**Background**

Molecular biology and clinical laboratories hold samples at a set temperature in small plastic tubes, often for a fixed time. Many have little bench room and need only one set of tubes warm at once. They need a digital dry bath: a bench heater that holds tubes in one removable metal block, under a see-through lid. It only heats. It is a middle-priced product, and 3,000 a year are planned.

**Goals**

- Hold at least 20 tubes of 1.5 or 2 ml together with 12 of 0.5 ml, or else 40 of 0.2 ml at 9 mm pitch, with what is supplied.
- Heat from 5 °C above room to 95 °C, and reach 95 °C from 20 °C within 30 minutes.
- Keep all wells within 0.5 °C of each other.
- Run timed or continuously, and show temperature and time together.
- Accept a plug-in probe that reads a sample or the block.
- Lid and keys work with one gloved hand at under 5 N. The lid stays open by itself.
- The block lifts out without opening the case.

**Constraints**

- The bay takes standard heat blocks, 95 x 76 x 51 mm.
- The shut lid clears tubes standing 25 mm above the block.
- Footprint with the lid shut: at most 200 x 360 mm. The lid opens under a shelf 350 mm above the bench.
- Mass without tubes: at most 3.5 kg.
- 230 V mains through an IEC 60320 C14 inlet. The cord's plug, up to 34 mm across, stays in while the lid is open.
- If the control fails, heating stops below 150 °C and stays off until reset by hand.
- Outer surfaces that the user handles stay below 60 °C.
- A 50 ml spill on the top or in the bay must not reach live parts. Surfaces are wiped with 70% ethanol.
- The maker builds small laboratory instruments by hand at benches, with screwdrivers, crimping tools and simple jigs. Each shaping tool makes one piece at a time.

**Design reasoning**

**What the heat has to do**

The block's outside is fixed, so most of the heat load is too. With its wells cut, an aluminium block weighs about 0.70 kg, or 625 J/K. The parts that stay in the case and heat with it bring the total to about 1,300 J/K. From 20 to 95 °C that is 1,300 × 75 = 97 kJ. A 110 W heater delivers it in 15 minutes without losses. The 30 minute limit therefore leaves room for losses averaging 56 W. The current is only 110/230 = 0.48 A, so a 1 A slow fuse serves.

The mechanical loads are small: a 7 N block, and up to about 50 N when the cord is pushed in. The hard cases are a spill over a hot, live machine and a control that fails with the heat on.

**Three tube sizes in one block**

One face can't hold everything. A shut 1.5 ml tube covers about 14 × 16 mm with its hinge and tab, so twenty need 4,480 mm². Forty 0.2 ml wells at 9 mm pitch need 3,240 mm². The face has 7,220 mm². A second block would work, but it means another kilogram of bar to saw and mill, and a loose piece to store.

I use both faces. The large wells reach 30.9 mm down with their drill points, and the 0.2 ml wells reach 17.8 mm up. In 51 mm that leaves 2.3 mm between them. One face takes 24 large and 14 small tubes, the other 48 of 0.2 ml.

The price is contact area, since the face that points down is cut away by its wells or by the tray round them. About 3,000 mm² bears with the large wells up and 3,400 mm² the other way. At an assumed 1,500 W/m²K, the smaller area passes 4.5 W/K, and the block follows the floor with a lag of 625/4.5, or about 2 minutes.

**Heat from below, in a closed well**

Heaters inside the block would respond faster, but then the block needs a live connector and can't be washed. I put a flat 110 W mica element, 114 × 62 mm, under a fixed aluminium chamber. The chamber's floor is closed, and every screw hole lies outside its walls, so a spill in the bay can't run through it. A steel plate and a glass-fibre mat press the element to the floor.

The chamber is longer than the block. A loose bar behind the block fills the rest and carries a finger notch and a thermometer well. It adds 0.30 kg, a fifth of the heat capacity. I accept that for the grip and the well. A supplied M4 lifter draws out a hot block.

The chamber stands on four PPS posts, 20 mm high. Steel posts of the same 7 mm hexagon would leak 4 × 42 mm² × 50 W/mK × 75 K / 20 mm, about 30 W, into the base. PPS leaks well under 1 W.

**Keeping the case cool and dry**

A folded steel case would have corner seams in the deck, where spills collect. I choose a moulded PC-ABS V0 housing with 2.5 mm walls and a one-piece deck. PC-ABS softens near the chamber's temperature, so the deck's opening stands 5 mm off the chamber. A frame of glass-filled PBT bridges the gap, bedded in silicone. A silicone sponge gasket, squeezed from 4 to 2.8 mm, seals it to the chamber's rim. What runs off to the rear meets a sloping gutter above the mains inlet.

**The lid and the cord behind it**

A lift-off lid would need about 160 × 235 mm of free bench. I hinge it at the rear on two 6 mm pins. It opens to 97 degrees, where its weight holds it on two ledges, so it needs no spring or catch. Its ears snap on the pins, and it pulls off for cleaning. It is clear polycarbonate, because acrylic softens too near 95 °C.

The open lid overhangs the inlet. Its underside is 54 mm above the bench and the inlet's centre is at 34 mm, so a plug 34 mm across has 3 mm to spare, or a little over 2 mm after the wall's lean and the play in the hinge. The inlet's wall stands within 1 degree of upright for this reason.

**A sloping panel**

The panel tilts 55 degrees. Bosses square to it would be undercuts in a housing mould that opens vertically, so the panel is its own moulding, screwed in from inside. It carries the control board with two four-digit displays and six switches. A polyester film covers it without gaps at the keys.

**Mains, logic and the failed control**

The power board lies in front of the chamber, about 10 mm clear of it. Mains wires run along the left and 5 V leads along the right, held by saddles. A 130 °C cut-out with manual reset sits on a tongue of the chamber, in series with the element. Chamber and base are earthed.

**How the pieces are made**

- Housing, panel, frame and lid are injection moulded in single-cavity tools, which 3,000 a year doesn't overload. They need draft and even walls. The housing also needs slides for hinge pins and ports, and three slanted holes drilled in a jig. The lid needs slides for its ears and side recesses.
- The chamber is die cast in A380, then milled where block and heater touch. Cut from solid it would start as 2.0 kg of metal and end as 0.35 kg.
- Block and bar are milled from 6061 with stock drill sizes, and tapered cutters for the coned wells.
- The base is 1.2 mm steel, laser cut, pressed and painted. The clamp plate is laser cut.
- Film keys are hot-formed. Gasket and mats are die cut.
- Heater, cut-out, thermistor, inlet, rocker, probe socket, displays, switches, posts, feet and screws are bought.

**Order of assembly**

1. Build heater, clamp, posts, thermistor, cut-out and felt onto the chamber.
2. Fit standoffs, feet, saddles and floor felt to the base, then the chamber and power board. Wire the mains side and the earths.
3. Build the panel, then fit it, the frame, the gasket and the probe socket to the housing.
4. With the housing beside the base, plug in the control leads through a 46 × 22 mm window. Lower the housing and drive four screws from below.
5. Wire inlet and rocker outside the case and snap them in.
6. Snap on the lid, then lower in the bar and block.

**Check against the brief**

- Tubes: met, 24 + 14 or 48.
- Standard block: met, 0.5 mm of play a side.
- Tubes 25 mm above the block: met, 32 mm under the lid.
- Footprint: met, 180 × 321 mm over the probe socket. The open lid reaches 48 mm further back.
- Shelf: met. The tab peaks at 294 mm during its swing.
- Mass: met, 2.8 kg.
- Temperature range and 30 minutes: to be tested. The heater has the power if losses average under 56 W.
- Wells within 0.5 °C: to be tested.
- Timed or continuous running, both values shown: keys and displays provided; the control's function is to be tested.
- Plug-in probe: met for the rear socket and the lead's way through a notch in the lid. Its reading is to be tested.
- Lid force: met. A 0.18 kg lid needs about 0.8 N at its tab, and it stays open by weight.
- Key force: to be tested, estimated at 3.4 N. It depends on the film's stiffness.
- Block out without opening the case: met. The frame's mouth is 98 × 103 mm, the block 95 × 76 mm.
- C14 inlet and plug under the open lid: met, with a little over 2 mm. A bulkier plug would foul.
- Heating stops below 150 °C: to be tested. The cut-out is rated 130 °C but sits on the tongue, which lags the heater. With block and bar out, about 400 J/K remain, and the last 20 K take only 400 × 20/110 = 73 s. The lag and the cut-out's tolerance must be worked out for that case before release; if they use up the 20 K, the cut-out must move nearer the heater or have a lower rating.
- Surfaces below 60 °C: to be tested.
- Spill and ethanol: to be tested. Spill protection relies on the gasket, an unbroken bead of sealant and, behind the panel, a 3 mm kerb round the control leads' window, which lies above the power board. Ethanol may craze PC and PC-ABS where they are stressed.
- Middle price: not costed.

One weak spot remains in the chamber. The thermistor's hole crosses the foot of the wall, where a casting is likeliest to be porous, so the sensor is potted in.

design.py (build123d, millimetres) builds the pieces and their assembly, and ends with product, the parts list, where each made piece names the folder of its shop programs. Its other words: bodies: what moves as one, the first standing still; joins: how the copies of a body hold; joints: a tree, each at 0 in the pose drawn; loose: taken away before the rest moves; stops: copies that meet at the end of a range; cables: drawn only; order: each copy with the way it comes from, and how far; show: about six seconds of the product at work; beside: lies by the product; yearly: how many are made in a year; spec: the ratings, loads, sizes and flows of such a product. Part 1 of 2:

FILE: design.py
"""Digital dry bath with one reversible block, 230 V 110 W."""
from math import cos, radians, sin, sqrt, tan

from build123d import *


UP = (Align.CENTER, Align.CENTER, Align.MIN)
DOWN = (Align.CENTER, Align.CENTER, Align.MAX)
FAR = 400

# Housing
WALL = 2.5
DRAFT = 1.5
HALF_W, SKIRT_Z, DECK_Z, RAIL_Z = 90, 16, 75, 86
RAIL_X, RAIL_END, RAIL_END_LEAN = 80.5, 108, 4
NOSE_AXIS_Y, NOSE_RING, NOSE_R = 116.5, 200, 100  # the nose is an arc swept about an upright axis
RAMP_R = 100  # the deck sweeps up to the panel
REAR_Y, REAR_LEAN, REAR_HALF_W, REAR_WALL = 134, 8.5, 79.5, 2
NOTCH_X, NOTCH_Y, NOTCH_Z = 75.2, 97, 54  # room for the lid's ears; the ledge under them stops the open lid
HINGE_Y, HINGE_Z = 114, 66
PIN_D, PIN_END = 6, 79.2
BAY_Y = 12  # middle of chamber and deck insert
INSERT_W, INSERT_L, INSERT_SEAM, INSERT_BOSS = 120, 161, 0.5, 7
LEDGE_Z = DECK_Z - WALL  # the insert is bedded on this ledge in silicone sealant, which also fills its seam
PILLARS = [(x, BAY_Y + y) for x in (-53, 53) for y in (-72, 72)]  # take the base's screws
INSERT_SCREWS = [(x, y) for x in (-38, 38) for y in (-72, 72)]
DECK_OPENING = (114, 120)  # stands 5 off the hot chamber
CABLE_WINDOW, CABLE_WINDOW_Y, KERB = (46, 22), -122, 3  # room for two fingers on each plug of the control board
PEGS, PEG_L = [(-44.5, 129), (0, 129)], 4  # on each side of the inlet, in slots of the base, against the push of the cord
PORT_Z, INLET_X, ROCKER_X, SOCKET_X = 34, 22, 57, -50  # seen from behind
PORT_HALF_W, PORT_TOP, PORT_LEAN = 70, 53.5, 1  # the ports' panel stands upright, so that a plug 34 wide stays under the open lid
GUTTER_SLOPE = 18  # its top is a gutter, which leads what runs off deck and lid past the ports

# Panel: x across, y up the slope from its top edge, z out of its face
PANEL_Y, PANEL_Z, PANEL_SLOPE = -131, 92, 55
POD_R, POD_CENTRE, POD_FLARE, POD_GAP = 78.5, -6.5, 1.5, 0.8
SEAT = [(15, -35), (-12, -24), (-28, -24), (-66, -12), (-78, -12), (-84, -7), (-100, -7)]  # y, z of the bezel's seat
BEZEL_SCREWS = [(-68, -20, -24), (68, -20, -24), (0, -72, -12)]
BORDER, FILM, EMBOSS = 5, 0.254, 0.3
DISPLAYS, WINDOW, WINDOW_R = [(-42, -18.5), (42, -18.5)], (29, 10), 1
DISPLAY = (30, 14, 7.2)
PANE = (36, 17, 0.5)
DISPLAY_PINS = [(2.54 * (k - 2.5) * side, -5.08 * side) for side in (1, -1) for k in range(6)]
LAMP, LAMP_D, PIPE_D, PIPE_L = (0, -25.5), 3.5, 2.8, 7.5
ARROW_Y, ARROW, RUN_Y, OVAL = -34.5, (12, 10), -56.5, (16, 10)
KEYS = {"temp down": (-51.5, ARROW_Y), "temp up": (-32.5, ARROW_Y), "time down": (32.5, ARROW_Y), "time up": (51.5, ARROW_Y),
        "start": (-32, RUN_Y), "stop": (32, RUN_Y)}
KEY_H, KEY_TRAVEL, KEY_GAP = 9.5, 0.25, 0.15  # the gap under each pillow keeps a switch from being held down
KEY_RELIEF = 3  # the film is free to bend this far round each pillow
PCB = 1.6
CONTROL_Z = EMBOSS - FILM - KEY_GAP - KEY_H  # face of the control board
CONTROL_OUTLINE = [(-61, -8), (-61, -46), (-44, -64), (44, -64), (61, -46), (61, -8)]
CONTROL_SCREWS = [(-42, -45.5), (42, -45.5), (-22, -13), (22, -13)]
PLUGS = {"supply": (-10, -18), "sensor": (1, -18), "probe": (11, -18)}

# Lid, shut, about its hinge
LID_OPEN, LID_WALL, LID_HALF_W, LID_TOP = 97, 2.5, 78.5, 51
LID_TIP, LID_TIP_Z, LID_FRONT_LEAN, LID_RIM_END = -221, 25, 25, -175
LID_BACK_Z, HEEL_Z, EAR_R = 16.5, 9, 9
LID_RIM = DECK_Z - HINGE_Z
TAB_W, TAB_OUT = 52, 5
STRIP_Y, STRIP_W, RECESS_Z = -98, 8.5, 15
EAR_BORE, THROAT, EAR_MOUTH = PIN_D + 0.3, PIN_D - 0.8, 10  # each ear snaps on and off its pin with about 8 N
FINGER_T, FINGER_ROOT, FINGER_FREE, SLIT = 2.8, 11, 4, 1.2  # the throat's front side is a spring finger between two slits
LEAD_NOTCH = (24, 12, 10)  # mouth, floor and depth of the notch for a probe's lead

# Block: standard heat block, with tube 1.5, tube 2 and tube 0.5 holes above, and tube 0.2 holes at pitch 9 below
BLOCK_W, BLOCK_L, BLOCK_H, BLOCK_R = 95, 76, 51, 1
POINT = tan(radians(31))  # depth of a 118 degree drill point for each mm of radius
PITCH_X, PITCH_Y, LEAD_IN = 16, 19, 0.5
LARGE_D, LARGE_DEPTH = 11.2, 27.5  # straight to the bottom, as they also take round 2 ml tubes
SMALL_D, SMALL_STRAIGHT, SMALL_CONE, SMALL_FOOT, SMALL_DEPTH = 8.1, 11, 12, 3.3, 24.5  # the tube bears on its cone
LARGE_WELLS = [(PITCH_X * (i - 2.5), PITCH_Y * (j - 1.5)) for j in range(4) for i in range(6)]
SMALL_WELLS = [(PITCH_X * i, PITCH_Y * j) for j in (-1, 0, 1) for i in range(-2, 3) if i or j]
TRAY_W, TRAY_L, TRAY_DEPTH, TRAY_R = 74, 56, 5, 6.5
PCR_PITCH, PCR_COUNT, PCR_MOUTH, PCR_FOOT, PCR_DEPTH = 9, (8, 6), 6.2, 2.6, 12
LIFT_M, LIFT_DRILL, LIFT_THREAD, LIFT_DEPTH = 4, 3.3, 8, 20  # in the middle of each face, and deep enough to take a 3 mm probe
RIM_WELL_Y = -32.5  # a thermometer well in the rim
BAY_PLAY = 0.5  # block bay: 1 larger than the block
BAR_L, BAR_NOTCH_W, BAR_NOTCH_L, BAR_NOTCH_DEPTH, BAR_NOTCH_R = 23.5, 87, 13.5, 6, 2.5
BAR_Y = BLOCK_L / 2 + BAY_PLAY + BAR_L / 2
PROBE_D, PROBE_DEPTH, PROBE_Y = 4.2, 25, 7
BAR_STEP = 2  # the bar stands behind a step of the floor, and lifts out for cleaning
BAR_H = BLOCK_H + BAR_STEP

# Chamber and heater
FLOOR_Z, FLOOR_T, CHAMBER_WALL, CHAMBER_DRAFT = 31.2, 5, 4, 1
BAY_W, BAY_L = BLOCK_W + 2 * BAY_PLAY, BLOCK_L + BAR_L + 3 * BAY_PLAY
MOUTH = (BAY_W + 2, BAY_L + 2)
GASKET_W, GASKET_T, GASKET_SQUEEZE = 4.5, 4, 0.3  # between the chamber's rim and the deck insert
CHAMBER_H = LEDGE_Z - GASKET_T * (1 - GASKET_SQUEEZE) - FLOOR_Z
PAD_END, PAD_CORNER = BLOCK_L / 2 + 0.2 - BAY_Y, 7  # the milled floor lies under the whole block but its front corners
FLANGE_W, FLANGE_L, TONGUE_W, TONGUE_END = 124, 114, 80, -83
POSTS = [(x, y) for x in (-57, 57) for y in (-51.5, 51.5)]
HEATER_W, HEATER_L, HEATER_T, CLAMP_T = 114, 62, 1.5, 2.5
HEATER_SCREWS = [(x * HEATER_W / 2, y) for x in (-1, 1) for y in (-22, 22)]
HEATER_MAT, SPACER_D, SPACER_H = (106, HEATER_L, 4), 6, 5  # squeezed by 0.5, this mat presses the whole heater to the floor
CUT_OUT_AT, CUT_OUT_PITCH, EARTH_AT = (0, -72), 24, (-28, -67)
SENSOR_AT, SENSOR_D, SENSOR_DEPTH = (FLANGE_W / 2 + 0.2, -BAY_Y, -FLOOR_T / 2), 2.6, 22  # in the floor, under metal of either face of the block
CHAMBER_M3 = [*[(x, y - BAY_Y) for x, y in HEATER_SCREWS], *[(s * CUT_OUT_PITCH / 2, CUT_OUT_AT[1]) for s in (-1, 1)]]
CHAMBER_M4 = [*POSTS, EARTH_AT]
WALL_MAT, FLOOR_MAT = (96, 30, 6), (100, 100, 10)

# Base
BASE_Z, BASE_T, BASE_RIM, BASE_SLOPE, BASE_BEND, BASE_CORNER = 5, 1.2, 3.5, 20, 2.5, 14
BASE_TOP = BASE_Z + BASE_T
FEET = [(x, y) for x in (-68, 68) for y in (-140, 84)]
POWER_Y, POWER_W, POWER_L, STANDOFF_H = -106, 110, 50, 12
POWER_SCREWS = [(x, y) for x in (-51, 51) for y in (-21, 21)]
TERMINALS = {"mains": (-34, 17), "heater": (-34, -17), "control": (46, 0)}
STUD_AT, BUZZER_AT, LOCK_T = (10, 82), (26, -14), 0.5
SADDLES, SADDLE_HOLE = [(-73, -66, 0), (-73, 66, 0), (-40, 75, 90), (73, -66, 0), (73, 66, 0)], 4.8  # mains on the left, 5 V on the right
VENTS, DRAINS = [(7 * k, -143) for k in range(-5, 6)], [(-28, 88), (28, 88)]
BASE_SLOTS = [*[(x, y, 2.5, 14) for x, y in VENTS + DRAINS], *[(x, y, 2.3, PEG_L + 1.5) for x, y in PEGS]]
BASE_HOLES = [*[(x, y, 4) for x, y in PILLARS], *[(x, BAY_Y + y, 4.5) for x, y in POSTS], *[(x, y, SADDLE_HOLE) for x, y, _ in SADDLES],
              *[(x, POWER_Y + y, 4.2) for x, y in POWER_SCREWS], (*STUD_AT, 4.3), (BUZZER_AT[0], POWER_Y + BUZZER_AT[1], 5)]
POST_H, POST_STUD = FLOOR_Z - FLOOR_T - BASE_TOP, 8
LIFTER_L, LIFTER_THREAD = 90, 7

PANEL = Location((0, PANEL_Y, PANEL_Z), (PANEL_SLOPE, 0, 0))
REAR = Location((0, REAR_Y - (PORT_Z - SKIRT_Z) * tan(radians(PORT_LEAN)), PORT_Z), (PORT_LEAN - 90, 0, 180))
LID = Location((0, HINGE_Y, HINGE_Z), (-LID_OPEN, 0, 0))
RAMP_Y = PANEL_Y + sqrt(RAMP_R**2 - (RAMP_R - PANEL_Z + DECK_Z) ** 2)
NOSE_FOOT = NOSE_RING + sqrt(NOSE_R**2 - (NOSE_R - RAIL_Z + SKIRT_Z) ** 2)


def lean(height, angle=DRAFT):
    return height * tan(radians(angle))


def across(points, half=FAR):
    """An outline in y and z, drawn out to both sides."""
    with BuildPart() as prism:
        with BuildSketch(Plane.YZ):
            Polygon(*points, align=None)
        extrude(amount=half, both=True)
    return prism.part


def along(points):
    """The right half of an outline in x and z, mirrored and drawn out to front and rear."""
    with BuildPart() as prism:
        with BuildSketch(Plane.XZ):
            Polygon(*points, *[(-x, z) for x, z in reversed(points)], align=None)
        extrude(amount=FAR, both=True)
    return prism.part


def ramp(t=0):
    """The hollow that sweeps from the deck up to the panel's top edge."""
    with BuildPart() as hollow:
        with Locations(Location((0, RAMP_Y, DECK_Z + RAMP_R), (0, 90, 0))):
            Cylinder(RAMP_R + t, FAR)
    return hollow.part


def pod_outline(r, top=SEAT[0][0]):
    """A half round whose sides run on, slightly flared, to the height top."""
    x, y = r * cos(radians(POD_FLARE)), POD_CENTRE - r * sin(radians(POD_FLARE))
    end = x + lean(top - y, POD_FLARE)
    with BuildSketch() as outline:
        with BuildLine():
            ThreePointArc((-x, y), (0, POD_CENTRE - r), (x, y))
            Polyline((x, y), (end, top), (-end, top), (-x, y))
        make_face()
    return outline.sketch


def before_seat(t=0):
    return across([(SEAT[0][0] + 5, 30), (SEAT[-1][0], 30), *[(y, z - t) for y, z in reversed(SEAT)], (SEAT[0][0] + 5, SEAT[0][1] - t)])


def bezel_pocket(t=0):
    with BuildPart() as pocket:
        extrude(pod_outline(POD_R + POD_GAP + t), amount=50, both=True)
        add(before_seat(t), mode=Mode.INTERSECT)
    return PANEL * pocket.part


def gutter_z(y, t=0):
    return PORT_TOP - lean(REAR_Y - y, GUTTER_SLOPE) - t / cos(radians(GUTTER_SLOPE))


def housing_form(t=0):
    """The housing's outside, or what lies t under it."""
    tall = RAIL_Z - SKIRT_Z
    with BuildPart() as trough:  # between the rails, down to the deck and to the ears' notches
        foot = NOTCH_Y - t
        add(across([(RAMP_Y, 120), (RAMP_Y, DECK_Z - t), (foot - lean(DECK_Z - NOTCH_Z), DECK_Z - t), (foot, NOTCH_Z - t), (FAR, NOTCH_Z - t), (FAR, 120)]))
        add(ramp(t))
        add(along([(RAIL_X + t - lean(40), DECK_Z - 40), (RAIL_X + t + lean(40), DECK_Z + 40)]), mode=Mode.INTERSECT)
    with BuildPart() as rear:  # the deck runs on between the ears, and below them stands a ledge
        side, back = REAR_HALF_W - t, REAR_Y - t * REAR_WALL / WALL / cos(radians(REAR_LEAN))
        add(along([(side, SKIRT_Z), (side - lean(NOTCH_Z - SKIRT_Z), NOTCH_Z - t), (NOTCH_X - t, NOTCH_Z - t), (NOTCH_X - t - lean(DECK_Z - NOTCH_Z), DECK_Z - t)]))
        add(across([(NOTCH_Y - 10, SKIRT_Z), (back, SKIRT_Z), (back - lean(tall, REAR_LEAN), RAIL_Z), (NOTCH_Y - 10, RAIL_Z)]), mode=Mode.INTERSECT)
    with BuildPart() as ports:
        edge, thin = back - lean(PORT_TOP - SKIRT_Z, PORT_LEAN), t * REAR_WALL / WALL
        add(across([(RAIL_END, SKIRT_Z), (back, SKIRT_Z), (edge, gutter_z(edge, thin)), (RAIL_END, gutter_z(RAIL_END, thin))]))
        add(along([(PORT_HALF_W - t, SKIRT_Z), (PORT_HALF_W - t - lean(tall), RAIL_Z)]), mode=Mode.INTERSECT)
    with BuildPart() as form:
        with BuildSketch(Plane.YZ):
            with Locations((NOSE_AXIS_Y + NOSE_RING, RAIL_Z - NOSE_R)):
                Circle(NOSE_R - t)
                Rectangle(NOSE_RING, 2 * (NOSE_R - t), align=(Align.MAX, Align.CENTER))
            split(bisect_by=Plane.ZX.offset(SKIRT_Z))
        revolve(axis=Axis((0, NOSE_AXIS_Y, 0), (0, 0, 1)))
        add(along([(HALF_W - t, SKIRT_Z), (HALF_W - t - lean(2 * tall), RAIL_Z + tall)]), mode=Mode.INTERSECT)
        split(bisect_by=Plane((0, RAIL_END - t, SKIRT_Z), z_dir=(0, -1, -lean(1, RAIL_END_LEAN))))
        if not t:
            fillet([e for e in form.edges() if abs(e.center().X) > RAIL_X and e.center().Z > SKIRT_Z + 1], 1.5)
        add(trough.part, mode=Mode.SUBTRACT)
        add([rear.part, ports.part])
        add(bezel_pocket(t), mode=Mode.SUBTRACT)
        with BuildSketch(Plane.XY.offset(DECK_Z)):  # recess of the deck insert
            with Locations((0, BAY_Y)):
                RectangleRounded(INSERT_W + 2 * (INSERT_SEAM + t), INSERT_L + 2 * (INSERT_SEAM + t), 1 + t)
        extrude(amount=LEDGE_Z - t - DECK_Z, taper=DRAFT, mode=Mode.SUBTRACT)
        with Locations(*[(x, BAY_Y + y, LEDGE_Z - INSERT_BOSS - t) for x, y in INSERT_SCREWS]):  # cups for its bosses
            Cone(3.2 + t, 3.5 + t, INSERT_BOSS + 1, align=UP, mode=Mode.SUBTRACT)
    return form.part


def pillar(r, foot):
    with BuildPart() as cone:
        with Locations(*[(x, y, foot) for x, y in PILLARS]):
            Cone(r + lean(foot - BASE_TOP), r + lean(LEDGE_Z - BASE_TOP), LEDGE_Z - foot, align=UP)
    return cone.part


def rear_ports():
    """Cut-outs of the IEC 60320 C14 inlet, the rocker and the probe socket"""
    with BuildPart() as ports:
        with BuildSketch(Plane(REAR).offset(-REAR_WALL / 2)):
            with Locations((INLET_X, 0)):
                RectangleRounded(32, 27.5, 2)
            with Locations((ROCKER_X, 0)):
                Rectangle(13, 19.4)
            with Locations((SOCKET_X, 0)):
                Circle(6.1)
        extrude(amount=REAR_WALL, dir=(0, 1, 0), both=True)
    return ports.part


def cable_window():
    with BuildPart() as window:
        with BuildSketch(Plane((0, CABLE_WINDOW_Y, DECK_Z + 5))):
            RectangleRounded(*CABLE_WINDOW, 3)
        extrude(amount=-40, taper=1)
    return window.part


def cable_kerb():
    """Keeps what runs in behind the bezel out of the window"""
    with BuildPart() as kerb:
        with BuildSketch(Plane((0, CABLE_WINDOW_Y, DECK_Z - 35))):
            RectangleRounded(*(side + 4 for side in CABLE_WINDOW), 5)
        extrude(amount=40, taper=1)
        add(PANEL * (before_seat(1) - before_seat(-KERB)), mode=Mode.INTERSECT)
    return kerb.part


def peg_ribs():
    """Ribs inside the rear wall, whose feet are the pegs."""
    front, back, foot, high = PEGS[0][1] - PEG_L / 2, PEGS[0][1] + PEG_L / 2, SKIRT_Z - 3, 42
    in_wall = REAR_Y - REAR_WALL / 2
    with BuildPart() as ribs:
        with BuildSketch(Plane.XY.offset(foot)):
            with Locations(*PEGS):
                Rectangle(1.2, 20)
        extrude(amount=high + 3, taper=-0.5)
        add(across([(front, foot), (back, foot), (back, SKIRT_Z), (in_wall, SKIRT_Z), (in_wall - 0.5, gutter_z(in_wall, 1)),
                    (front + 0.8, gutter_z(front, 0.5)), (in_wall - lean(high, REAR_LEAN), SKIRT_Z + high), (front - lean(high, 1), SKIRT_Z + high)]), mode=Mode.INTERSECT)
    return ribs.part


def housing_moulding():
    with BuildPart() as housing:
        add(housing_form())
        add(housing_form(WALL), mode=Mode.SUBTRACT)
        add(pillar(3.75, BASE_TOP))
        add(pillar(1.75, BASE_TOP + 11), mode=Mode.SUBTRACT)  # cored from above, under the deck insert
        with Locations(*[(x, y, BASE_TOP) for x, y in PILLARS]):
            Cone(1.45, 1.35, 9.5, align=UP, mode=Mode.SUBTRACT)
        with BuildSketch(Plane((0, BAY_Y, LEDGE_Z))):
            RectangleRounded(*DECK_OPENING, 4)
            with Locations(*INSERT_SCREWS):
                Circle(1.7)
        extrude(amount=-INSERT_BOSS - WALL, mode=Mode.SUBTRACT)
        add([cable_kerb(), peg_ribs()])
        for side in (-1, 1):
            with BuildSketch(Plane.YZ.offset(side * PIN_END)):
                with Locations((HINGE_Y, HINGE_Z)):
                    Circle(PIN_D / 2)
            extrude(amount=side * (NOTCH_X - 1 - PIN_END))
        add([rear_ports(), cable_window()], mode=Mode.SUBTRACT)
    return housing.part


def make_housing():
    with BuildPart() as housing:
        add(housing_moulding())
        with Locations(*[PANEL * Pos(x, y, z - WALL) for x, y, z in BEZEL_SCREWS]):
            Cylinder(1.7, WALL + 1, align=UP, mode=Mode.SUBTRACT)
    return housing.part


def bezel_form(t=0):
    """The panel pod's outside, or what lies t under it."""
    with BuildPart() as form:
        with BuildSketch(Plane.XY.offset(-t)):
            add(pod_outline(POD_R - t))
        extrude(amount=-40, taper=-1)
        add(PANEL.inverse() * ramp(t), mode=Mode.SUBTRACT)
        if not t:
            fillet(form.edges().group_by(Axis.Z)[-1], 1.2)
    return form.part


def overlay_outline(play=0):
    with BuildSketch() as outline:
        add(pod_outline(POD_R - BORDER + play, play - BORDER))
        fillet(outline.vertices().group_by(Axis.Y)[-1], 1.2 + play)
    return outline.sketch


def make_bezel():
    with BuildPart() as bezel:
        add(bezel_form())
        add(bezel_form(WALL), mode=Mode.SUBTRACT)
        add(before_seat(), mode=Mode.INTERSECT)
        extrude(overlay_outline(0.3), amount=-FILM, dir=(0, 0, 1), mode=Mode.SUBTRACT)
        for spots, outer, pilot in ((BEZEL_SCREWS, 2.9, 1.2), ([(x, y, CONTROL_Z) for x, y in CONTROL_SCREWS], 2.3, 0.9)):
            for x, y, z in spots:
                with Locations((x, y, z)):
                    Cone(outer, outer + lean(-z - 2, 0.6), -z - 2, align=UP)
                    Cone(pilot, pilot - lean(-z - 1.7, 0.6), -z - 1.7, align=UP, mode=Mode.SUBTRACT)
        with BuildSketch(Plane.XY.offset(-FILM)):  # seats of the panes, and a relief under each key
            with Locations(*DISPLAYS):
                RectangleRounded(PANE[0] + 0.4, PANE[1] + 0.4, 2)
            for name, at in KEYS.items():
                with Locations(at):
                    add(key_outline(name, -KEY_RELIEF))
        extrude(amount=-PANE[2], mode=Mode.SUBTRACT)
        with BuildSketch():
            with Locations(*DISPLAYS):
                RectangleRounded(DISPLAY[0] + 1, DISPLAY[1] + 1, 0.8)
            with Locations(*KEYS.values()):
                Circle(3)
            with Locations(LAMP):
                Circle(PIPE_D / 2 + 0.1)
        extrude(amount=-WALL, mode=Mode.SUBTRACT)
    return bezel.part


def key_outline(name, inset=0):
    with BuildSketch() as key:
        if name in ("start", "stop"):
            Ellipse(OVAL[0] / 2 - inset, OVAL[1] / 2 - inset)
        else:  # the two arrows of a pair turn their round ends to each other
            Rectangle(ARROW[0] - 2 * inset, ARROW[1] - 2 * inset)
            square_end, round_end = key.vertices().group_by(Axis.X)[::1 if "down" in name else -1]
            fillet(round_end, ARROW[1] / 2 - 0.3 - inset)
            fillet(square_end, 1.2 - inset)
    return key.sketch


def key_pillows(z):
    with BuildPart() as pillows:
        for name, at in KEYS.items():
            for rise, inset in ((0, 0), (EMBOSS, EMBOSS)):
                with BuildSketch(Plane((*at, z + rise))):
                    add(key_outline(name, inset))
            loft(ruled=True)
    return pillows.part


def make_overlay():
    with BuildPart() as overlay:
        with BuildSketch():
            add(overlay_outline())
            with Locations(*DISPLAYS):
                RectangleRounded(*WINDOW, WINDOW_R, mode=Mode.SUBTRACT)
            with Locations(LAMP):
                Circle(LAMP_D / 2, mode=Mode.SUBTRACT)
        extrude(amount=FILM)
        add(key_pillows(FILM))
        add(key_pillows(0), mode=Mode.SUBTRACT)
    return overlay.part


def between_lid_sides(t):
    return along([(LID_HALF_W - t - lean(z, 1), z) for z in (-2 * LID_TOP, 2 * LID_TOP)])


def lid_back(z, t=0):
    """The lid's rear face, which lies level on the ledges when it is open."""
    return (HINGE_Z - NOTCH_Z - t) / sin(radians(LID_OPEN)) - lean(z, LID_OPEN - 90)


def lid_form(t=0):
    """The lid's outside, or what lies t under it."""
    top, low = LID_TOP - t, -2 * EAR_R
    front = lambda z: LID_TIP + t / cos(radians(LID_FRONT_LEAN)) + lean(z - LID_TIP_Z, LID_FRONT_LEAN)
    with BuildPart() as form:
        with BuildSketch(Plane.YZ) as profile:
            Polygon((front(low), low), (lid_back(low, t), low), (lid_back(top, t), top), (front(top), top), align=None)
            fillet(profile.vertices().group_by(Axis.Y)[-1], 10 - t)
        extrude(amount=FAR, both=True)
        add(between_lid_sides(t), mode=Mode.INTERSECT)
        fillet([e for e in form.edges() if abs(e.center().X) > LID_HALF_W / 2 and e.center().Z > low + 1], 3 - t)
    return form.part


def under_lid():
    """All that lies below the lid's rim."""
    heel = (lid_back(HEEL_Z), HEEL_Z)
    with BuildPart() as under:
        with BuildSketch(Plane.YZ) as profile:
            with BuildLine():
                Polyline((LID_TIP, LID_TIP_Z), (-FAR, LID_TIP_Z), (-FAR, -FAR), (FAR, -FAR), (FAR, heel[1]), heel, (EAR_R, 0))
                ThreePointArc((EAR_R, 0), (0, -EAR_R), (-EAR_R, 0))
                Polyline((-EAR_R, 0), (-EAR_R - 0.5, LID_RIM), (LID_RIM_END, LID_RIM))
                TangentArc((LID_RIM_END, LID_RIM), (LID_TIP, LID_TIP_Z), tangent=(-1, 0))
            make_face()
            fillet(profile.vertices().sort_by_distance((-EAR_R, LID_RIM, 0))[0], 5)
        extrude(amount=FAR, both=True)
        add(across([(FAR, LID_BACK_Z), (0, LID_BACK_Z), (0, -FAR), (FAR, -FAR)]) & between_lid_sides(LID_WALL))
        with BuildSketch(Plane.XZ):
            with Locations((-SOCKET_X, LID_BACK_Z)):
                mouth, floor, deep = LEAD_NOTCH
                Polygon((-mouth / 2, 0), (mouth / 2, 0), (floor / 2, deep), (-floor / 2, deep), align=None)
        extrude(amount=-FAR)
    return under.part


def lid_side_cuts():
    """Snap fork of each ear, level when the open lid slides on along its ledges, and the small recess between each pair of ribs."""
    with BuildPart() as cuts:
        for side in (-1, 1):
            with BuildSketch(Plane.YZ.offset(side * (LID_HALF_W - LID_WALL - 0.5))) as ear:
                Circle(EAR_BORE / 2)
                flank = [(THROAT / 2, 0), (THROAT / 2, -2.4), (EAR_MOUTH / 2, -EAR_R - 0.5)]
                Polygon(*[(-y, z) for y, z in flank], *reversed(flank), align=None, rotation=LID_OPEN - 90)
                with Locations((-EAR_BORE / 2, FINGER_ROOT)):
                    Rectangle(SLIT, FINGER_ROOT, align=(Align.MIN, Align.MAX))
                for wide, top in ((SLIT, FINGER_ROOT), (EAR_R / 2, FINGER_FREE)):
                    with Locations((-EAR_BORE / 2 - FINGER_T, top)):
                        Rectangle(wide, top + EAR_R, align=(Align.MAX, Align.MAX))
                fillet(ear.vertices().group_by(Axis.Y)[-1], 0.5)
            extrude(amount=side * 2 * LID_WALL)
            with BuildSketch(Plane.YZ.offset(side * (LID_HALF_W - 1.1))):
                with Locations((STRIP_Y, RECESS_Z)):
                    Rectangle(4.5, 3.5)
            extrude(amount=side * LID_WALL)
    return cuts.part


def make_lid():
    with BuildPart() as lid:
        add(lid_form())
        add(lid_form(LID_WALL), mode=Mode.SUBTRACT)
        heels = across([(0, 0), (lid_back(0), 0), (lid_back(LID_BACK_Z), LID_BACK_Z), (0, LID_BACK_Z)])  # square corners to bear on the ledges
        add((heels & between_lid_sides(0)) - between_lid_sides(LID_WALL))
        add(under_lid(), mode=Mode.SUBTRACT)
        with BuildSketch(Plane.XY.offset(LID_TIP_Z)) as tab:
            with Locations((0, LID_TIP - TAB_OUT)):
                Rectangle(TAB_W, TAB_OUT + LID_WALL, align=(Align.CENTER, Align.MIN))
            fillet(tab.vertices().group_by(Axis.Y)[0], 3)
        extrude(amount=2, taper=DRAFT)
        with BuildSketch(Plane.XY.offset(LID_RIM)):  # a pair of ribs inside each side wall
            with Locations((0, STRIP_Y)), GridLocations(2 * (LID_HALF_W - LID_WALL - 1), STRIP_W, 2, 2):
                Rectangle(2.4, 1)
        extrude(amount=LID_TOP - LID_RIM - 2, taper=-0.5)
        add(lid_side_cuts(), mode=Mode.SUBTRACT)
    return lid.part


def round_mouth(inner, outer):
    """A band round the chamber's mouth, from inner to outer off it."""
    with BuildSketch() as band:
        for off, mode in ((outer, Mode.ADD), (inner, Mode.SUBTRACT)):
            RectangleRounded(*(side + 2 * off for side in MOUTH), 1 + off, mode=mode)
    return band.sketch


def make_deck_insert():
    with BuildPart() as insert:
        with BuildSketch(Plane.XY.offset(-WALL)):
            RectangleRounded(INSERT_W, INSERT_L, 0.6)
        extrude(amount=WALL, taper=DRAFT)
        with BuildSketch():
            RectangleRounded(*MOUTH, 1)
        extrude(amount=-WALL, taper=DRAFT, mode=Mode.SUBTRACT)
        with BuildSketch(Plane.XY.offset(-WALL)):  # a skirt places the gasket and stiffens the frame against it
            add(round_mouth(GASKET_W + 0.4, GASKET_W + 2.2))
        extrude(amount=-6, taper=1)
        with Locations(*[(x, y, -WALL - INSERT_BOSS) for x, y in INSERT_SCREWS]):
            Cone(2.9, 3, INSERT_BOSS, align=UP)
            Cone(1.2, 1.12, 8.3, align=UP, mode=Mode.SUBTRACT)
    return insert.part


def make_gasket():
    with BuildPart() as gasket:
        extrude(round_mouth(0, GASKET_W), amount=GASKET_T)
    return gasket.part


def drilled(d, depth, mouth=None, thread=0, lead=LEAD_IN):
    """A drilled hole down from z = 0, with its point and a lead-in; mouth and thread: a thread's diameter and length."""
    r, top = d / 2, (mouth or d) / 2
    with BuildPart() as hole:
        with BuildSketch(Plane.XZ):
            step = [(top, -thread), (r, -thread)] if thread else []
            Polygon((0, 0), (top + lead, 0), (top, -lead), *step, (r, -depth), (0, -depth - r * POINT), align=None)
        revolve(axis=Axis.Z)
    return hole.part


def make_block():
    lift_hole = drilled(LIFT_DRILL, LIFT_DEPTH, LIFT_M, LIFT_THREAD, 0.2)
    with BuildPart() as small_well:
        with BuildSketch(Plane.XZ):
            r, foot = SMALL_D / 2, SMALL_FOOT / 2
            Polygon((0, 0), (r + LEAD_IN, 0), (r, -LEAD_IN), (r, -SMALL_STRAIGHT), (foot, -SMALL_STRAIGHT - SMALL_CONE),
                    (foot, -SMALL_DEPTH), (0, -SMALL_DEPTH - foot * POINT), align=None)
        revolve(axis=Axis.Z)
    with BuildPart() as pcr_well:
        with BuildSketch(Plane.XZ):
            Polygon((0, 0), (PCR_MOUTH / 2, 0), (PCR_FOOT / 2, PCR_DEPTH), (0, PCR_DEPTH + PCR_FOOT / 2 * POINT), align=None)
        revolve(axis=Axis.Z)
    with BuildPart() as block:
        with BuildSketch():
            RectangleRounded(BLOCK_W, BLOCK_L, BLOCK_R)
        extrude(amount=BLOCK_H)
        for wells, hole in ((LARGE_WELLS, drilled(LARGE_D, LARGE_DEPTH)), (SMALL_WELLS, small_well.part), ([(0, 0)], lift_hole)):
            with Locations(*[(x, y, BLOCK_H) for x, y in wells]):
                add(hole, mode=Mode.SUBTRACT)
        with BuildSketch():
            RectangleRounded(TRAY_W, TRAY_L, TRAY_R)
        extrude(amount=TRAY_DEPTH, mode=Mode.SUBTRACT)
        with Locations((0, 0, TRAY_DEPTH)), GridLocations(PCR_PITCH, PCR_PITCH, *PCR_COUNT):
            add(pcr_well.part, mode=Mode.SUBTRACT)
        for at, hole in (((0, 0, TRAY_DEPTH), lift_hole), ((0, RIM_WELL_Y, 0), drilled(PROBE_D, PROBE_DEPTH, lead=0.2))):
            with Locations(Location(at, (180, 0, 0))):
                add(hole, mode=Mode.SUBTRACT)
    return block.part


def make_probe_bar():
    """The bay's rear wall, with a finger notch behind the block and a well for a probe or thermometer."""
    with BuildPart() as bar:
        with BuildSketch():
            RectangleRounded(BLOCK_W, BAR_L, BLOCK_R)
        extrude(amount=BAR_H)
        chamfer(bar.edges().group_by(Axis.Z)[0], 0.3)
        with BuildSketch(Plane.XY.offset(BAR_H)):
            with Locations((0, -BAR_L / 2)):
                RectangleRounded(BAR_NOTCH_W, 2 * BAR_NOTCH_L, BAR_NOTCH_R)
        extrude(amount=-BAR_NOTCH_DEPTH, mode=Mode.SUBTRACT)
        with Locations((0, PROBE_Y, BAR_H)):
            add(drilled(PROBE_D, PROBE_DEPTH, lead=0.2), mode=Mode.SUBTRACT)
    return bar.part


def chamber_casting(stock=0):
    """A closed well: z = 0 is the floor that the block stands on; stock is milled off it and off the heater's face."""
    with BuildPart() as casting:
        with BuildSketch() as flange:
            Rectangle(FLANGE_W, FLANGE_L)
            Rectangle(TONGUE_W, -TONGUE_END, align=(Align.CENTER, Align.MAX))
            fillet(flange.vertices(), 5)
        extrude(amount=-FLOOR_T - stock, taper=-2)
        with BuildSketch():
            RectangleRounded(BAY_W + 2 * CHAMBER_WALL, BAY_L + 2 * CHAMBER_WALL, 5)
        extrude(amount=CHAMBER_H, taper=CHAMBER_DRAFT)
        with BuildSketch(Plane.XY.offset(-BAR_STEP)):
            RectangleRounded(BAY_W, BAY_L, BLOCK_R + BAY_PLAY)
        extrude(amount=CHAMBER_H + BAR_STEP, taper=-DRAFT, mode=Mode.SUBTRACT)
        flange_top = max(casting.faces().filter_by(Axis.Z).filter_by_position(Axis.Z, -0.1, 0.1), key=lambda f: f.outer_wire().length)
        fillet([*casting.edges().filter_by_position(Axis.Z, -BAR_STEP - 0.1, -BAR_STEP + 0.1), *flange_top.inner_wires()[0].edges()], 0.8)
        with BuildSketch(Plane((0, PAD_END, -BAR_STEP))) as pad:  # its front corners are sunk, where no cutter reaches
            Rectangle(BAY_W + 2, BAY_L / 2 + PAD_END + 1, align=(Align.CENTER, Align.MAX))
            chamfer(pad.vertices().group_by(Axis.Y)[0], PAD_CORNER + 2)
        extrude(amount=BAR_STEP + stock, taper=10)
    return casting.part


def make_chamber():
    with BuildPart() as chamber:
        add(chamber_casting())
        for spots, d in ((CHAMBER_M3, 3), (CHAMBER_M4, 4)):
            with Locations(*spots):
                Cylinder(d / 2, FLOOR_T, align=DOWN, mode=Mode.SUBTRACT)
        with Locations(Location(SENSOR_AT, (0, 90, 0))):
            add(drilled(SENSOR_D, SENSOR_DEPTH, lead=0.2), mode=Mode.SUBTRACT)
    return chamber.part


def make_clamp_plate():
    with BuildPart() as plate:
        with BuildSketch():
            RectangleRounded(FLANGE_W, HEATER_L, 3)
            with Locations(*HEATER_SCREWS):
                Circle(1.7, mode=Mode.SUBTRACT)
        extrude(amount=CLAMP_T)
    return plate.part


def make_mat(size):
    with BuildPart() as mat:
        with BuildSketch():
            RectangleRounded(*size[:2], 2)
        extrude(amount=size[2])
    return mat.part


def footprint(inset=0, rear=True):
    with BuildSketch() as outline:
        with Locations((0, NOSE_AXIS_Y)):
            Circle(NOSE_FOOT - inset)
        with Locations((0, RAIL_END - inset)):
            Rectangle(2 * (HALF_W - inset), FAR, align=(Align.CENTER, Align.MAX), mode=Mode.INTERSECT)
        if rear:
            Rectangle(2 * REAR_HALF_W, REAR_Y, align=(Align.CENTER, Align.MIN))
        fillet(outline.vertices(), 1.5 if rear else BASE_CORNER - inset + BASE_RIM)
    return outline.sketch


def base_form(t=0):
    """All that lies above the tray's underside, or above a face t further in."""
    rim_z, depth = SKIRT_Z - BASE_T + t, SKIRT_Z - BASE_T - BASE_Z
    with BuildPart() as form:
        with BuildSketch(Plane.XY.offset(rim_z)):
            add(footprint(BASE_RIM + lean(t, (90 - BASE_SLOPE) / 2), rear=False))
        extrude(amount=-depth, taper=BASE_SLOPE)
        fillet(form.edges().group_by(Axis.Z)[0], BASE_BEND + BASE_T - t)
        with Locations((0, -20, rim_z)):
            Box(2 * HALF_W + 40, FAR, 30 - t, align=UP)
        fillet(form.faces().filter_by(Axis.Z).sort_by(Axis.Z)[1].inner_wires()[0].edges(), BASE_BEND + t)
    return form.part


def make_base():
    with BuildPart() as base:
        add(base_form())
        add(base_form(BASE_T), mode=Mode.SUBTRACT)
        extrude(footprint(), amount=2 * SKIRT_Z, mode=Mode.INTERSECT)
        with BuildSketch():
            for x, y, d in BASE_HOLES:
                with Locations((x, y)):
                    Circle(d / 2)
            for x, y, wide, long in BASE_SLOTS:
                with Locations((x, y)):
                    SlotOverall(long, wide, rotation=90)
        extrude(amount=SKIRT_Z, mode=Mode.SUBTRACT)
    return base.part


def make_control_board():
    with BuildPart() as board:
        with BuildSketch():
            Polygon(*CONTROL_OUTLINE, align=None)
            with Locations(*CONTROL_SCREWS):
                Circle(1.35, mode=Mode.SUBTRACT)
            with Locations(*DISPLAYS), Locations(*DISPLAY_PINS):
                Circle(0.45, mode=Mode.SUBTRACT)
        extrude(amount=PCB)
    return board.part


def make_power_board():
    with BuildPart() as board:
        with BuildSketch():
            Rectangle(POWER_W, POWER_L)
            with Locations(*POWER_SCREWS):
                Circle(1.6, mode=Mode.SUBTRACT)
        extrude(amount=PCB)
    return board.part


def make_lifter_rod():
    with BuildPart() as rod:
        Cylinder(LIFT_M / 2, LIFTER_L, align=UP)
        chamfer(rod.edges().filter_by(GeomType.CIRCLE), 0.4)
    return rod.part


# Bought pieces

def make_heater():
    with BuildPart() as heater:
        with BuildSketch():
            RectangleRounded(HEATER_W, HEATER_L, 3)
            with Locations(*HEATER_SCREWS):  # the spacers place it by these notches
                Circle(SPACER_D / 2 + 0.2, mode=Mode.SUBTRACT)
        extrude(amount=HEATER_T)
        with Locations(*[Location((x, -HEATER_L / 2, HEATER_T / 2), (90, 0, 0)) for x in (-20, -14)]):
            Cylinder(0.7, 5, align=UP)  # sleeved leads
    return heater.part


def make_thermistor():
    with BuildPart() as thermistor:
        Cylinder(SENSOR_D / 2 - 0.05, 25, align=UP)
    return thermistor.part


def make_post():
    with BuildPart() as post:
        with BuildSketch():
            RegularPolygon(3.5, 6, major_radius=False)
        extrude(amount=POST_H)
        Cylinder(2, POST_H + POST_STUD, align=UP)
        Cylinder(2, 10, align=UP, mode=Mode.SUBTRACT)
    return post.part


def make_saddle():
    """A loop for wires along y, open at its top, on an arrow that snaps into the base."""
    with BuildPart() as saddle:
        with BuildSketch(Plane.XZ):
            with Locations((0, 5.5)):
                RectangleRounded(10.4, 11, 1.5)
                RectangleRounded(8, 8.6, 0.5, mode=Mode.SUBTRACT)
            with Locations((0, 11)):
                Rectangle(0.8, 3, mode=Mode.SUBTRACT)
            r, under = SADDLE_HOLE / 2, -BASE_T - 0.1
            arrow = [(r - 0.35, 0), (r - 0.35, under), (r + 0.4, under), (0.6, -4.3)]
            Polygon(*[(-x, z) for x, z in arrow], *reversed(arrow), align=None)
        extrude(amount=1.2, both=True)
    return saddle.part


def make_knob():
    with BuildPart() as knob:
        with Locations((0, 0, 7)):
            Sphere(8)
        split(bisect_by=Plane.XY)
        Cylinder(LIFT_M / 2, LIFTER_THREAD, align=UP, mode=Mode.SUBTRACT)
    return knob.part


def make_tube(d, rim, length, cone, tip):
    """A shut microtube with its cap's hinge toward +x, drawn solid"""
    with BuildPart() as tube:
        with BuildSketch(Plane.XZ):
            Polygon((0, 0), (tip, 0), (d / 2 - 0.1, cone), (d / 2, length - 1.2), (rim / 2, length - 1.2), (rim / 2, length - 0.1), (d / 2, length - 0.1),
                    (d / 2, length + 0.1), (rim / 2, length + 0.1), (rim / 2, length + 1), (0.3 * rim, length + 1), (0.27 * rim, length + 0.5), (0, length + 0.5), align=None)
        revolve(axis=Axis.Z)
        with Locations((rim / 2, 0, length)):
            Box(3, 3, 1.6)
        with Locations((2 - rim / 2, 0, length + 0.55)):
            Cylinder(3.2, 0.8)
    return tube.part


def make_display():
    with BuildPart() as display:
        Box(*DISPLAY, align=UP)
        with Locations(*DISPLAY_PINS):
            Cylinder(0.25, 5, align=DOWN)
    return display.part


def make_digits():
    with BuildPart() as digits:
        with BuildSketch(Plane.XY.offset(DISPLAY[2])):
            with GridLocations(7.2, 0, 4, 1):
                RectangleRounded(4.6, 8, 0.8, rotation=-6)
                with Locations(Rot(0, 0, -6)), GridLocations(0, 3.6, 1, 2):
                    Rectangle(3, 2.8, mode=Mode.SUBTRACT)
            with Locations((0.2, 1.7), (-0.2, -1.7), (6.8, -3.5)):  # colon and decimal point
                Circle(0.5)
        extrude(amount=0.1)
    return digits.part


def make_light_pipe():
    with BuildPart() as pipe:
        Cylinder(LAMP_D / 2 - 0.05, FILM, align=UP)
        Cylinder(PIPE_D / 2, PIPE_L, align=DOWN)
    return pipe.part


def make_key_switch():
    with BuildPart() as body:
        Box(6, 6, 3.5, align=UP)
        with GridLocations(0, 4.5, 1, 2):
            Box(9, 0.7, 0.3, align=UP)
        with Locations((0, 0, 3.5)):
            Cylinder(1.85, 2.6, mode=Mode.SUBTRACT)
    return body.part


def make_key_button():
    with BuildPart() as button:
        with Locations((0, 0, KEY_H)):
            Cylinder(1.75, KEY_H - 2.7, align=DOWN)
        chamfer(button.edges().group_by(Axis.Z)[-1], 0.15)
    return button.part


INLET_PINS = {"live": (7, 3), "neutral": (-7, 3), "earth": (0, 7)}


def make_inlet():
    with BuildPart() as inlet:
        with BuildSketch():
            RectangleRounded(31, 36, 2)
        extrude(amount=3)
        with BuildSketch():
            RectangleRounded(27.1, 31.6, 2.3)
        extrude(amount=-24)
        with BuildSketch(Plane.XY.offset(3)):
            Polygon((-12.3, -3.3), (12.3, -3.3), (12.3, 8.3), (7.3, 13.3), (-7.3, 13.3), (-12.3, 8.3), align=None)
        extrude(amount=-16.5, mode=Mode.SUBTRACT)
        for name, (x, y) in INLET_PINS.items():
            with Locations((x, y, -14)):
                Box(2, 4, 15.5 if name == "earth" else 12.5, align=UP)
            with Locations((x, y, -24)):
                Box(0.8, 6.3, 8, align=DOWN)
        with BuildSketch(Plane.XZ):  # snaps
            Polygon((13.25, -REAR_WALL - 0.1), (13.25, -REAR_WALL - 7), (14.75, -REAR_WALL - 0.1), align=None)
            mirror(about=Plane.YZ)
        extrude(amount=4, both=True)
        with BuildSketch(Plane((0, -10.2, 3))):  # fuse drawer
            Rectangle(24, 8)
            Rectangle(23, 7, mode=Mode.SUBTRACT)
        extrude(amount=-1.5, mode=Mode.SUBTRACT)
    return inlet.part


def make_mains_switch():
    with BuildPart() as switch:
        Box(21, 15, 2, align=UP)
        Box(18.9, 12.7, 12.5, align=DOWN)
        with BuildSketch(Plane.XZ):  # snaps
            Polygon((9.4, -0.8), (9.4, -8), (10.15, -2.9), align=None)
            mirror(about=Plane.YZ)
        extrude(amount=2.9, both=True)
        with Locations((0, 0, -4.6)):
            Box(16.9, 11.3, 10, align=UP, mode=Mode.SUBTRACT)
        with Locations(Location((0, 0, 1), (90, 0, 0))):
            Cylinder(0.65, 12.2, mode=Mode.SUBTRACT)
        with Locations((0, 0, -12.5), (7, 0, -12.5)):
            Box(0.8, 4.8, 7.5, align=DOWN)
    return switch.part


def make_rocker():
    with BuildPart() as rocker:
        with BuildSketch(Plane.XZ):
            Circle(8.3)
            Polygon((0, 1.3), (-8.3, 2.8), (-8.3, -2), (8.3, -2), (8.3, 2.8), align=None, mode=Mode.INTERSECT)
        extrude(amount=5.5, both=True)
        Cylinder(0.6, 12.1, rotation=(90, 0, 0))
    with BuildPart() as switched_off:
        with Locations(Location((0, 0, 1), (0, -10, 0))):
            add(rocker.part)
    return switched_off.part


def make_probe_socket():
    with BuildPart() as socket:
        Cylinder(6, 9.5, align=UP)
        Cylinder(7.5, 2, align=DOWN)
        Cylinder(6, 6.5, align=DOWN)
        with Locations((0, 0, 1.5)):
            Cylinder(4.8, 8, align=UP, mode=Mode.SUBTRACT)
        with Locations((0, 0, -10)), PolarLocations(2.7, 3, 90):
            Cylinder(0.5, 17, align=UP)
    return socket.part


def make_cut_out():
    with BuildPart() as cut_out:
        with BuildSketch():
            SlotOverall(32, 8)
            Circle(10)
            with GridLocations(CUT_OUT_PITCH, 0, 2, 1):
                Circle(1.7, mode=Mode.SUBTRACT)
        extrude(amount=0.7)
        Cylinder(7.5, 11, align=UP)
        Cylinder(1.5, 15, align=UP)  # reset button
        with Locations((-6, 0, 11), (6, 0, 11)):
            Box(0.8, 6.3, 9, align=UP)
    return cut_out.part


def make_ring_lug():
    """An M4 ring with its barrel toward +x."""
    with BuildPart() as lug:
        with BuildSketch():
            Circle(4)
            Rectangle(8, 2.8, align=(Align.MIN, Align.CENTER))
            Circle(2.15, mode=Mode.SUBTRACT)
        extrude(amount=0.75)
        with Locations(Location((6.2, 0, 1.7), (0, 90, 0))):
            Cylinder(1.65, 9, align=UP)
    return lug.part


def make_screw(d, length, head, high, point=0.4):
    with BuildPart() as screw:
        Cylinder(head / 2, high, align=UP)
        chamfer(screw.edges().group_by(Axis.Z)[-1], 0.45 * high)
        with Locations((0, 0, high)):
            for angle in (0, 90):
                Box(0.5 * head, 0.12 * head, high, rotation=(0, 0, angle), mode=Mode.SUBTRACT)
        Cylinder(d / 2, length - point, align=DOWN)
        with Locations((0, 0, -length)):
            Cone(max(d / 2 - point, 0.3), d / 2, point, align=UP)
    return screw.part


def make_nut(d, flats, high, z=0):
    with BuildPart() as nut:
        with BuildSketch(Plane.XY.offset(z)):
            RegularPolygon(flats / 2, 6, major_radius=False)
            Circle(d / 2, mode=Mode.SUBTRACT)
        extrude(amount=high)
    return nut.part


def make_sleeve(outer, bore, high):
    with BuildPart() as sleeve:
        Cylinder(outer / 2, high, align=UP)
        Cylinder(bore / 2, high, align=UP, mode=Mode.SUBTRACT)
    return sleeve.part


def make_foot():
    with BuildPart() as foot:
        Cone(7, 8, BASE_Z, align=DOWN)
    return foot.part

FLIP = Rot(180, 0, 0)
CHAMBER = Pos(0, BAY_Y, FLOOR_Z)
HEATER_Z, CLAMP_Z = FLOOR_Z - FLOOR_T - HEATER_T, FLOOR_Z - FLOOR_T - SPACER_H
POWER = Pos(0, POWER_Y, BASE_Z + STANDOFF_H)
INLET = REAR * Location((INLET_X, 0, 0), (0, 0, 90))
SWITCH = REAR * Location((ROCKER_X, 0, 0), (0, 0, 90))
SOCKET = REAR * Pos(SOCKET_X, 0, -REAR_WALL)
CUT_OUT = CHAMBER * Pos(*CUT_OUT_AT)
SENSOR = CHAMBER * Location(SENSOR_AT, (0, 90, 0)) * Pos(0, 0, -SENSOR_DEPTH)
LUGS = [Location((*STUD_AT, BASE_TOP + LOCK_T), (0, 0, 150)), Location((*STUD_AT, BASE_TOP + 2 * LOCK_T + 3.95), (0, 0, 180)),
        CHAMBER * Location((*EARTH_AT, LOCK_T), (0, 0, -135))]
WALL_MATS = [CHAMBER * Rot(0, 0, turn) * Location((0, -CHAMBER_WALL - span / 2, 0), (90 - CHAMBER_DRAFT, 0, 0)) * Pos(0, 1 + WALL_MAT[1] / 2)
             for turn, span in ((0, BAY_L), (90, BAY_W), (180, BAY_L), (270, BAY_W))]
TUBE_TIP = 1.5
LARGE_Z = FLOOR_Z + BLOCK_H - LARGE_DEPTH - (LARGE_D / 2 - TUBE_TIP) * POINT
SMALL_Z = FLOOR_Z + BLOCK_H - SMALL_STRAIGHT - SMALL_CONE * (SMALL_D - 2 * TUBE_TIP) / (SMALL_D - SMALL_FOOT)
LIFTER = Location((HALF_W + 14, 85, LIFT_M / 2), (86.2, 0, 0))

if __name__ == "__main__":
    large_tube, small_tube = make_tube(10.8, 13, 39, 18, TUBE_TIP), make_tube(7.9, 10, 30, 12, TUBE_TIP)
    post, wall_mat, foot, lug = make_post(), make_mat(WALL_MAT), make_foot(), make_ring_lug()
    display, digits, key_switch, key_button = make_display(), make_digits(), make_key_switch(), make_key_button()
    pane, saddle, spacer = make_mat(PANE), make_saddle(), make_sleeve(SPACER_D, 3.2, SPACER_H)
    m3x6, m3x12 = (make_screw(3, length, 5.6, 2.4) for length in (6, 12))
    m4x6, m4x8, m4x12 = (make_screw(4, length, 8, 3.1) for length in (6, 8, 12))
    case_screw, boss_screw, board_screw = make_screw(3.5, 9.5, 6.6, 2.9, 2.8), make_screw(2.9, 9.5, 5.5, 2.4, 2.3), make_screw(2.2, 6.5, 4.2, 1.8, 1.8)
    standoff, nut, washer = make_sleeve(4.2, 3, STANDOFF_H), make_nut(4, 7, 3.2), make_sleeve(8, 4.3, LOCK_T)
    assembly = Compound(children=[
        Pos() * make_base(),  # Base-1
        Pos() * make_housing(),  # Housing-1
        PANEL * make_bezel(),  # Bezel-1
        PANEL * Pos(0, 0, -FILM) * make_overlay(),  # Overlay-1
        *[PANEL * Pos(x, y, -FILM - PANE[2]) * pane for x, y in DISPLAYS],  # Pane
        Pos(0, BAY_Y, DECK_Z) * make_deck_insert(),  # Deck insert-1
        Pos(0, BAY_Y, LEDGE_Z - GASKET_T) * make_gasket(),  # Gasket-1
        LID * make_lid(),  # Lid-1
        Pos(0, 0, FLOOR_Z) * make_block(),  # Block-1
        Pos(0, BAR_Y, FLOOR_Z - BAR_STEP) * make_probe_bar(),  # Probe bar-1
        CHAMBER * make_chamber(),  # Chamber-1
        *[Pos(x, BAY_Y + y, BASE_TOP) * post for x, y in POSTS],  # Post
        Pos(0, 0, HEATER_Z) * make_heater(),  # Heater-1
        Pos(0, 0, CLAMP_Z) * make_mat(HEATER_MAT),  # Heater insulation-1
        Pos(0, 0, CLAMP_Z - CLAMP_T) * make_clamp_plate(),  # Clamp plate-1
        *[Pos(x, y, CLAMP_Z) * spacer for x, y in HEATER_SCREWS],  # Spacer
        *[place * wall_mat for place in WALL_MATS],  # Wall insulation
        Pos(0, BAY_Y, BASE_TOP) * make_mat(FLOOR_MAT),  # Floor insulation-1
        CUT_OUT * make_cut_out(),  # Thermal cut-out-1
        SENSOR * make_thermistor(),  # Thermistor-1
        PANEL * Pos(0, 0, CONTROL_Z - PCB) * make_control_board(),  # Control board-1
        *[PANEL * Pos(x, y, CONTROL_Z) * display for x, y in DISPLAYS],  # Display
        *[PANEL * Pos(x, y, CONTROL_Z) * digits for x, y in DISPLAYS],  # Display LED digits
        *[PANEL * Pos(x, y, CONTROL_Z) * key_switch for x, y in KEYS.values()],  # Key switch
        *[PANEL * Pos(x, y, CONTROL_Z) * key_button for x, y in KEYS.values()],  # Key button
        PANEL * Pos(*LAMP, -FILM) * make_light_pipe(),  # Light pipe-1
        POWER * make_power_board(),  # Power board-1
        INLET * make_inlet(),  # Mains inlet-1
        SWITCH * make_mains_switch(),  # Mains switch-1
        SWITCH * Location((0, 0, 1), (0, 20, 0)) * Pos(0, 0, -1) * make_rocker(),  # Rocker-1
        SOCKET * make_probe_socket(),  # Probe socket-1
        SOCKET * make_nut(12, 14, 2, REAR_WALL),  # Socket nut-1
        Pos(*STUD_AT, BASE_Z) * FLIP * m4x12,  # Earth stud-1
        *[place * Pos(0, 0, -LOCK_T) * washer for place in LUGS],  # Toothed washer
        *[place * lug for place in LUGS],  # Earth terminal
        *[place * Pos(0, 0, 0.75) * nut for place in LUGS[:2]],  # Earth nut
        LUGS[2] * Pos(0, 0, 0.75) * m4x6,  # Lug screw-1
        *[Location((x, y, BASE_TOP), (0, 0, turn)) * saddle for x, y, turn in SADDLES],  # Wire saddle
        *[Pos(x, POWER_Y + y, BASE_Z) * standoff for x, y in POWER_SCREWS],  # Standoff
        *[POWER * Pos(x, y, PCB) * m3x6 for x, y in POWER_SCREWS],  # Short screw
        *[CUT_OUT * Pos(side * CUT_OUT_PITCH / 2, 0, 0.7) * m3x6 for side in (-1, 1)],  # Short screw
        *[Pos(x, y, CLAMP_Z - CLAMP_T) * FLIP * m3x12 for x, y in HEATER_SCREWS],  # Heater screw
        *[Pos(x, BAY_Y + y, BASE_Z) * FLIP * m4x8 for x, y in POSTS],  # Post screw
        *[Pos(x, y, BASE_Z) * FLIP * case_screw for x, y in PILLARS],  # Case screw
        *[Pos(x, BAY_Y + y, LEDGE_Z - INSERT_BOSS - WALL) * FLIP * boss_screw for x, y in INSERT_SCREWS],  # Boss screw
        *[PANEL * Pos(x, y, z - WALL) * FLIP * boss_screw for x, y, z in BEZEL_SCREWS],  # Boss screw
        *[PANEL * Pos(x, y, CONTROL_Z - PCB) * FLIP * board_screw for x, y in CONTROL_SCREWS],  # Board screw
        *[Pos(x, y, BASE_Z) * foot for x, y in FEET],  # Foot
        *[Location((x, y, LARGE_Z), (0, 0, 20)) * large_tube for x, y in LARGE_WELLS],  # Large tube
        *[Pos(x, y, SMALL_Z) * small_tube for x, y in SMALL_WELLS],  # Small tube
        LIFTER * make_lifter_rod(),  # Lifter rod-1
        LIFTER * Pos(0, 0, LIFTER_L - LIFTER_THREAD) * make_knob(),  # Lifter knob-1
    ])


def spot(place, x=0, y=0, z=0):
    return [round(v, 3) for v in (place * Pos(x, y, z)).position]


def way(place, x=0, y=0, z=1):
    return [round(v, 5) for v in (place * Pos(x, y, z)).position - place.position]


def copies(name, last, first=1):
    return [f"{name}-{k}" for k in range(first, last + 1)]


def put(names, side, travel=30):
    return {"put": [names] if isinstance(names, str) else names, "from": side, "travel": travel}


def wire(colour, *points, d=1.6):
    return {"d": d, "finish": f"{colour} silicone", "through": [["frame", list(p)] for p in points]}


def cores(colour, count, *points):
    """A flat lead, its cores at the plugs' 2 mm pitch."""
    return [wire(colour, *[(x + 2 * k - count + 1, y, z) for x, y, z in points], d=1.1) for k in range(count)]


def made(folder, material, finish, **more):
    return {"folder": folder, "material": material, "finish": finish, **more}


def bought(name, material, finish, grams, **more):
    return {"bought": name, "material": material, "finish": finish, "grams": grams, **more}


def thread(male, d, pitch, start, end):
    return {"male": male, "d": d, "pitch": pitch, "from": list(start), "to": list(end)}


def terminal(name, pole=0):
    x, y = TERMINALS[name]
    return spot(POWER, x + 3.81 * pole, y, PCB + 4)


def plug(name, back=5):
    return spot(PANEL, *PLUGS[name], CONTROL_Z - PCB - back)


def held(k, side, high):
    """A wire's place in the k-th saddle."""
    x, y, turn = SADDLES[k - 1]
    return spot(Location((x, y, BASE_TOP), (0, 0, turn)), side, 0, high)


ABOVE, BELOW, FRONT, BEHIND, OUT_REAR, IN_REAR = [0, 0, 1], [0, 0, -1], way(PANEL), way(PANEL, z=-1), way(REAR), way(REAR, z=-1)
CASE_WHITE, BLOCK_TOP = "#dedddb plastic", FLOOR_Z + BLOCK_H
inlet_tab = lambda pin, z=-30: spot(INLET, *INLET_PINS[pin], z)
heater_lead = lambda x: [x, -HEATER_L / 2 - 5, HEATER_Z + HEATER_T / 2]
lug_end = lambda place, x=15: spot(place, x, 0, 1.7)
DISPLAY_UNIT = "LED display, 4 digits, 7 segments, 9.2 mm, green, common cathode, 5 V 0.2 W"
KEY_UNIT = "tactile switch 6 x 6 x 9.5, surface mount, 1.6 N"
SWITCH_UNIT = "rectangular rocker switch 21 x 15, cut-out 19.2 x 13, 1-pole, 6 A"
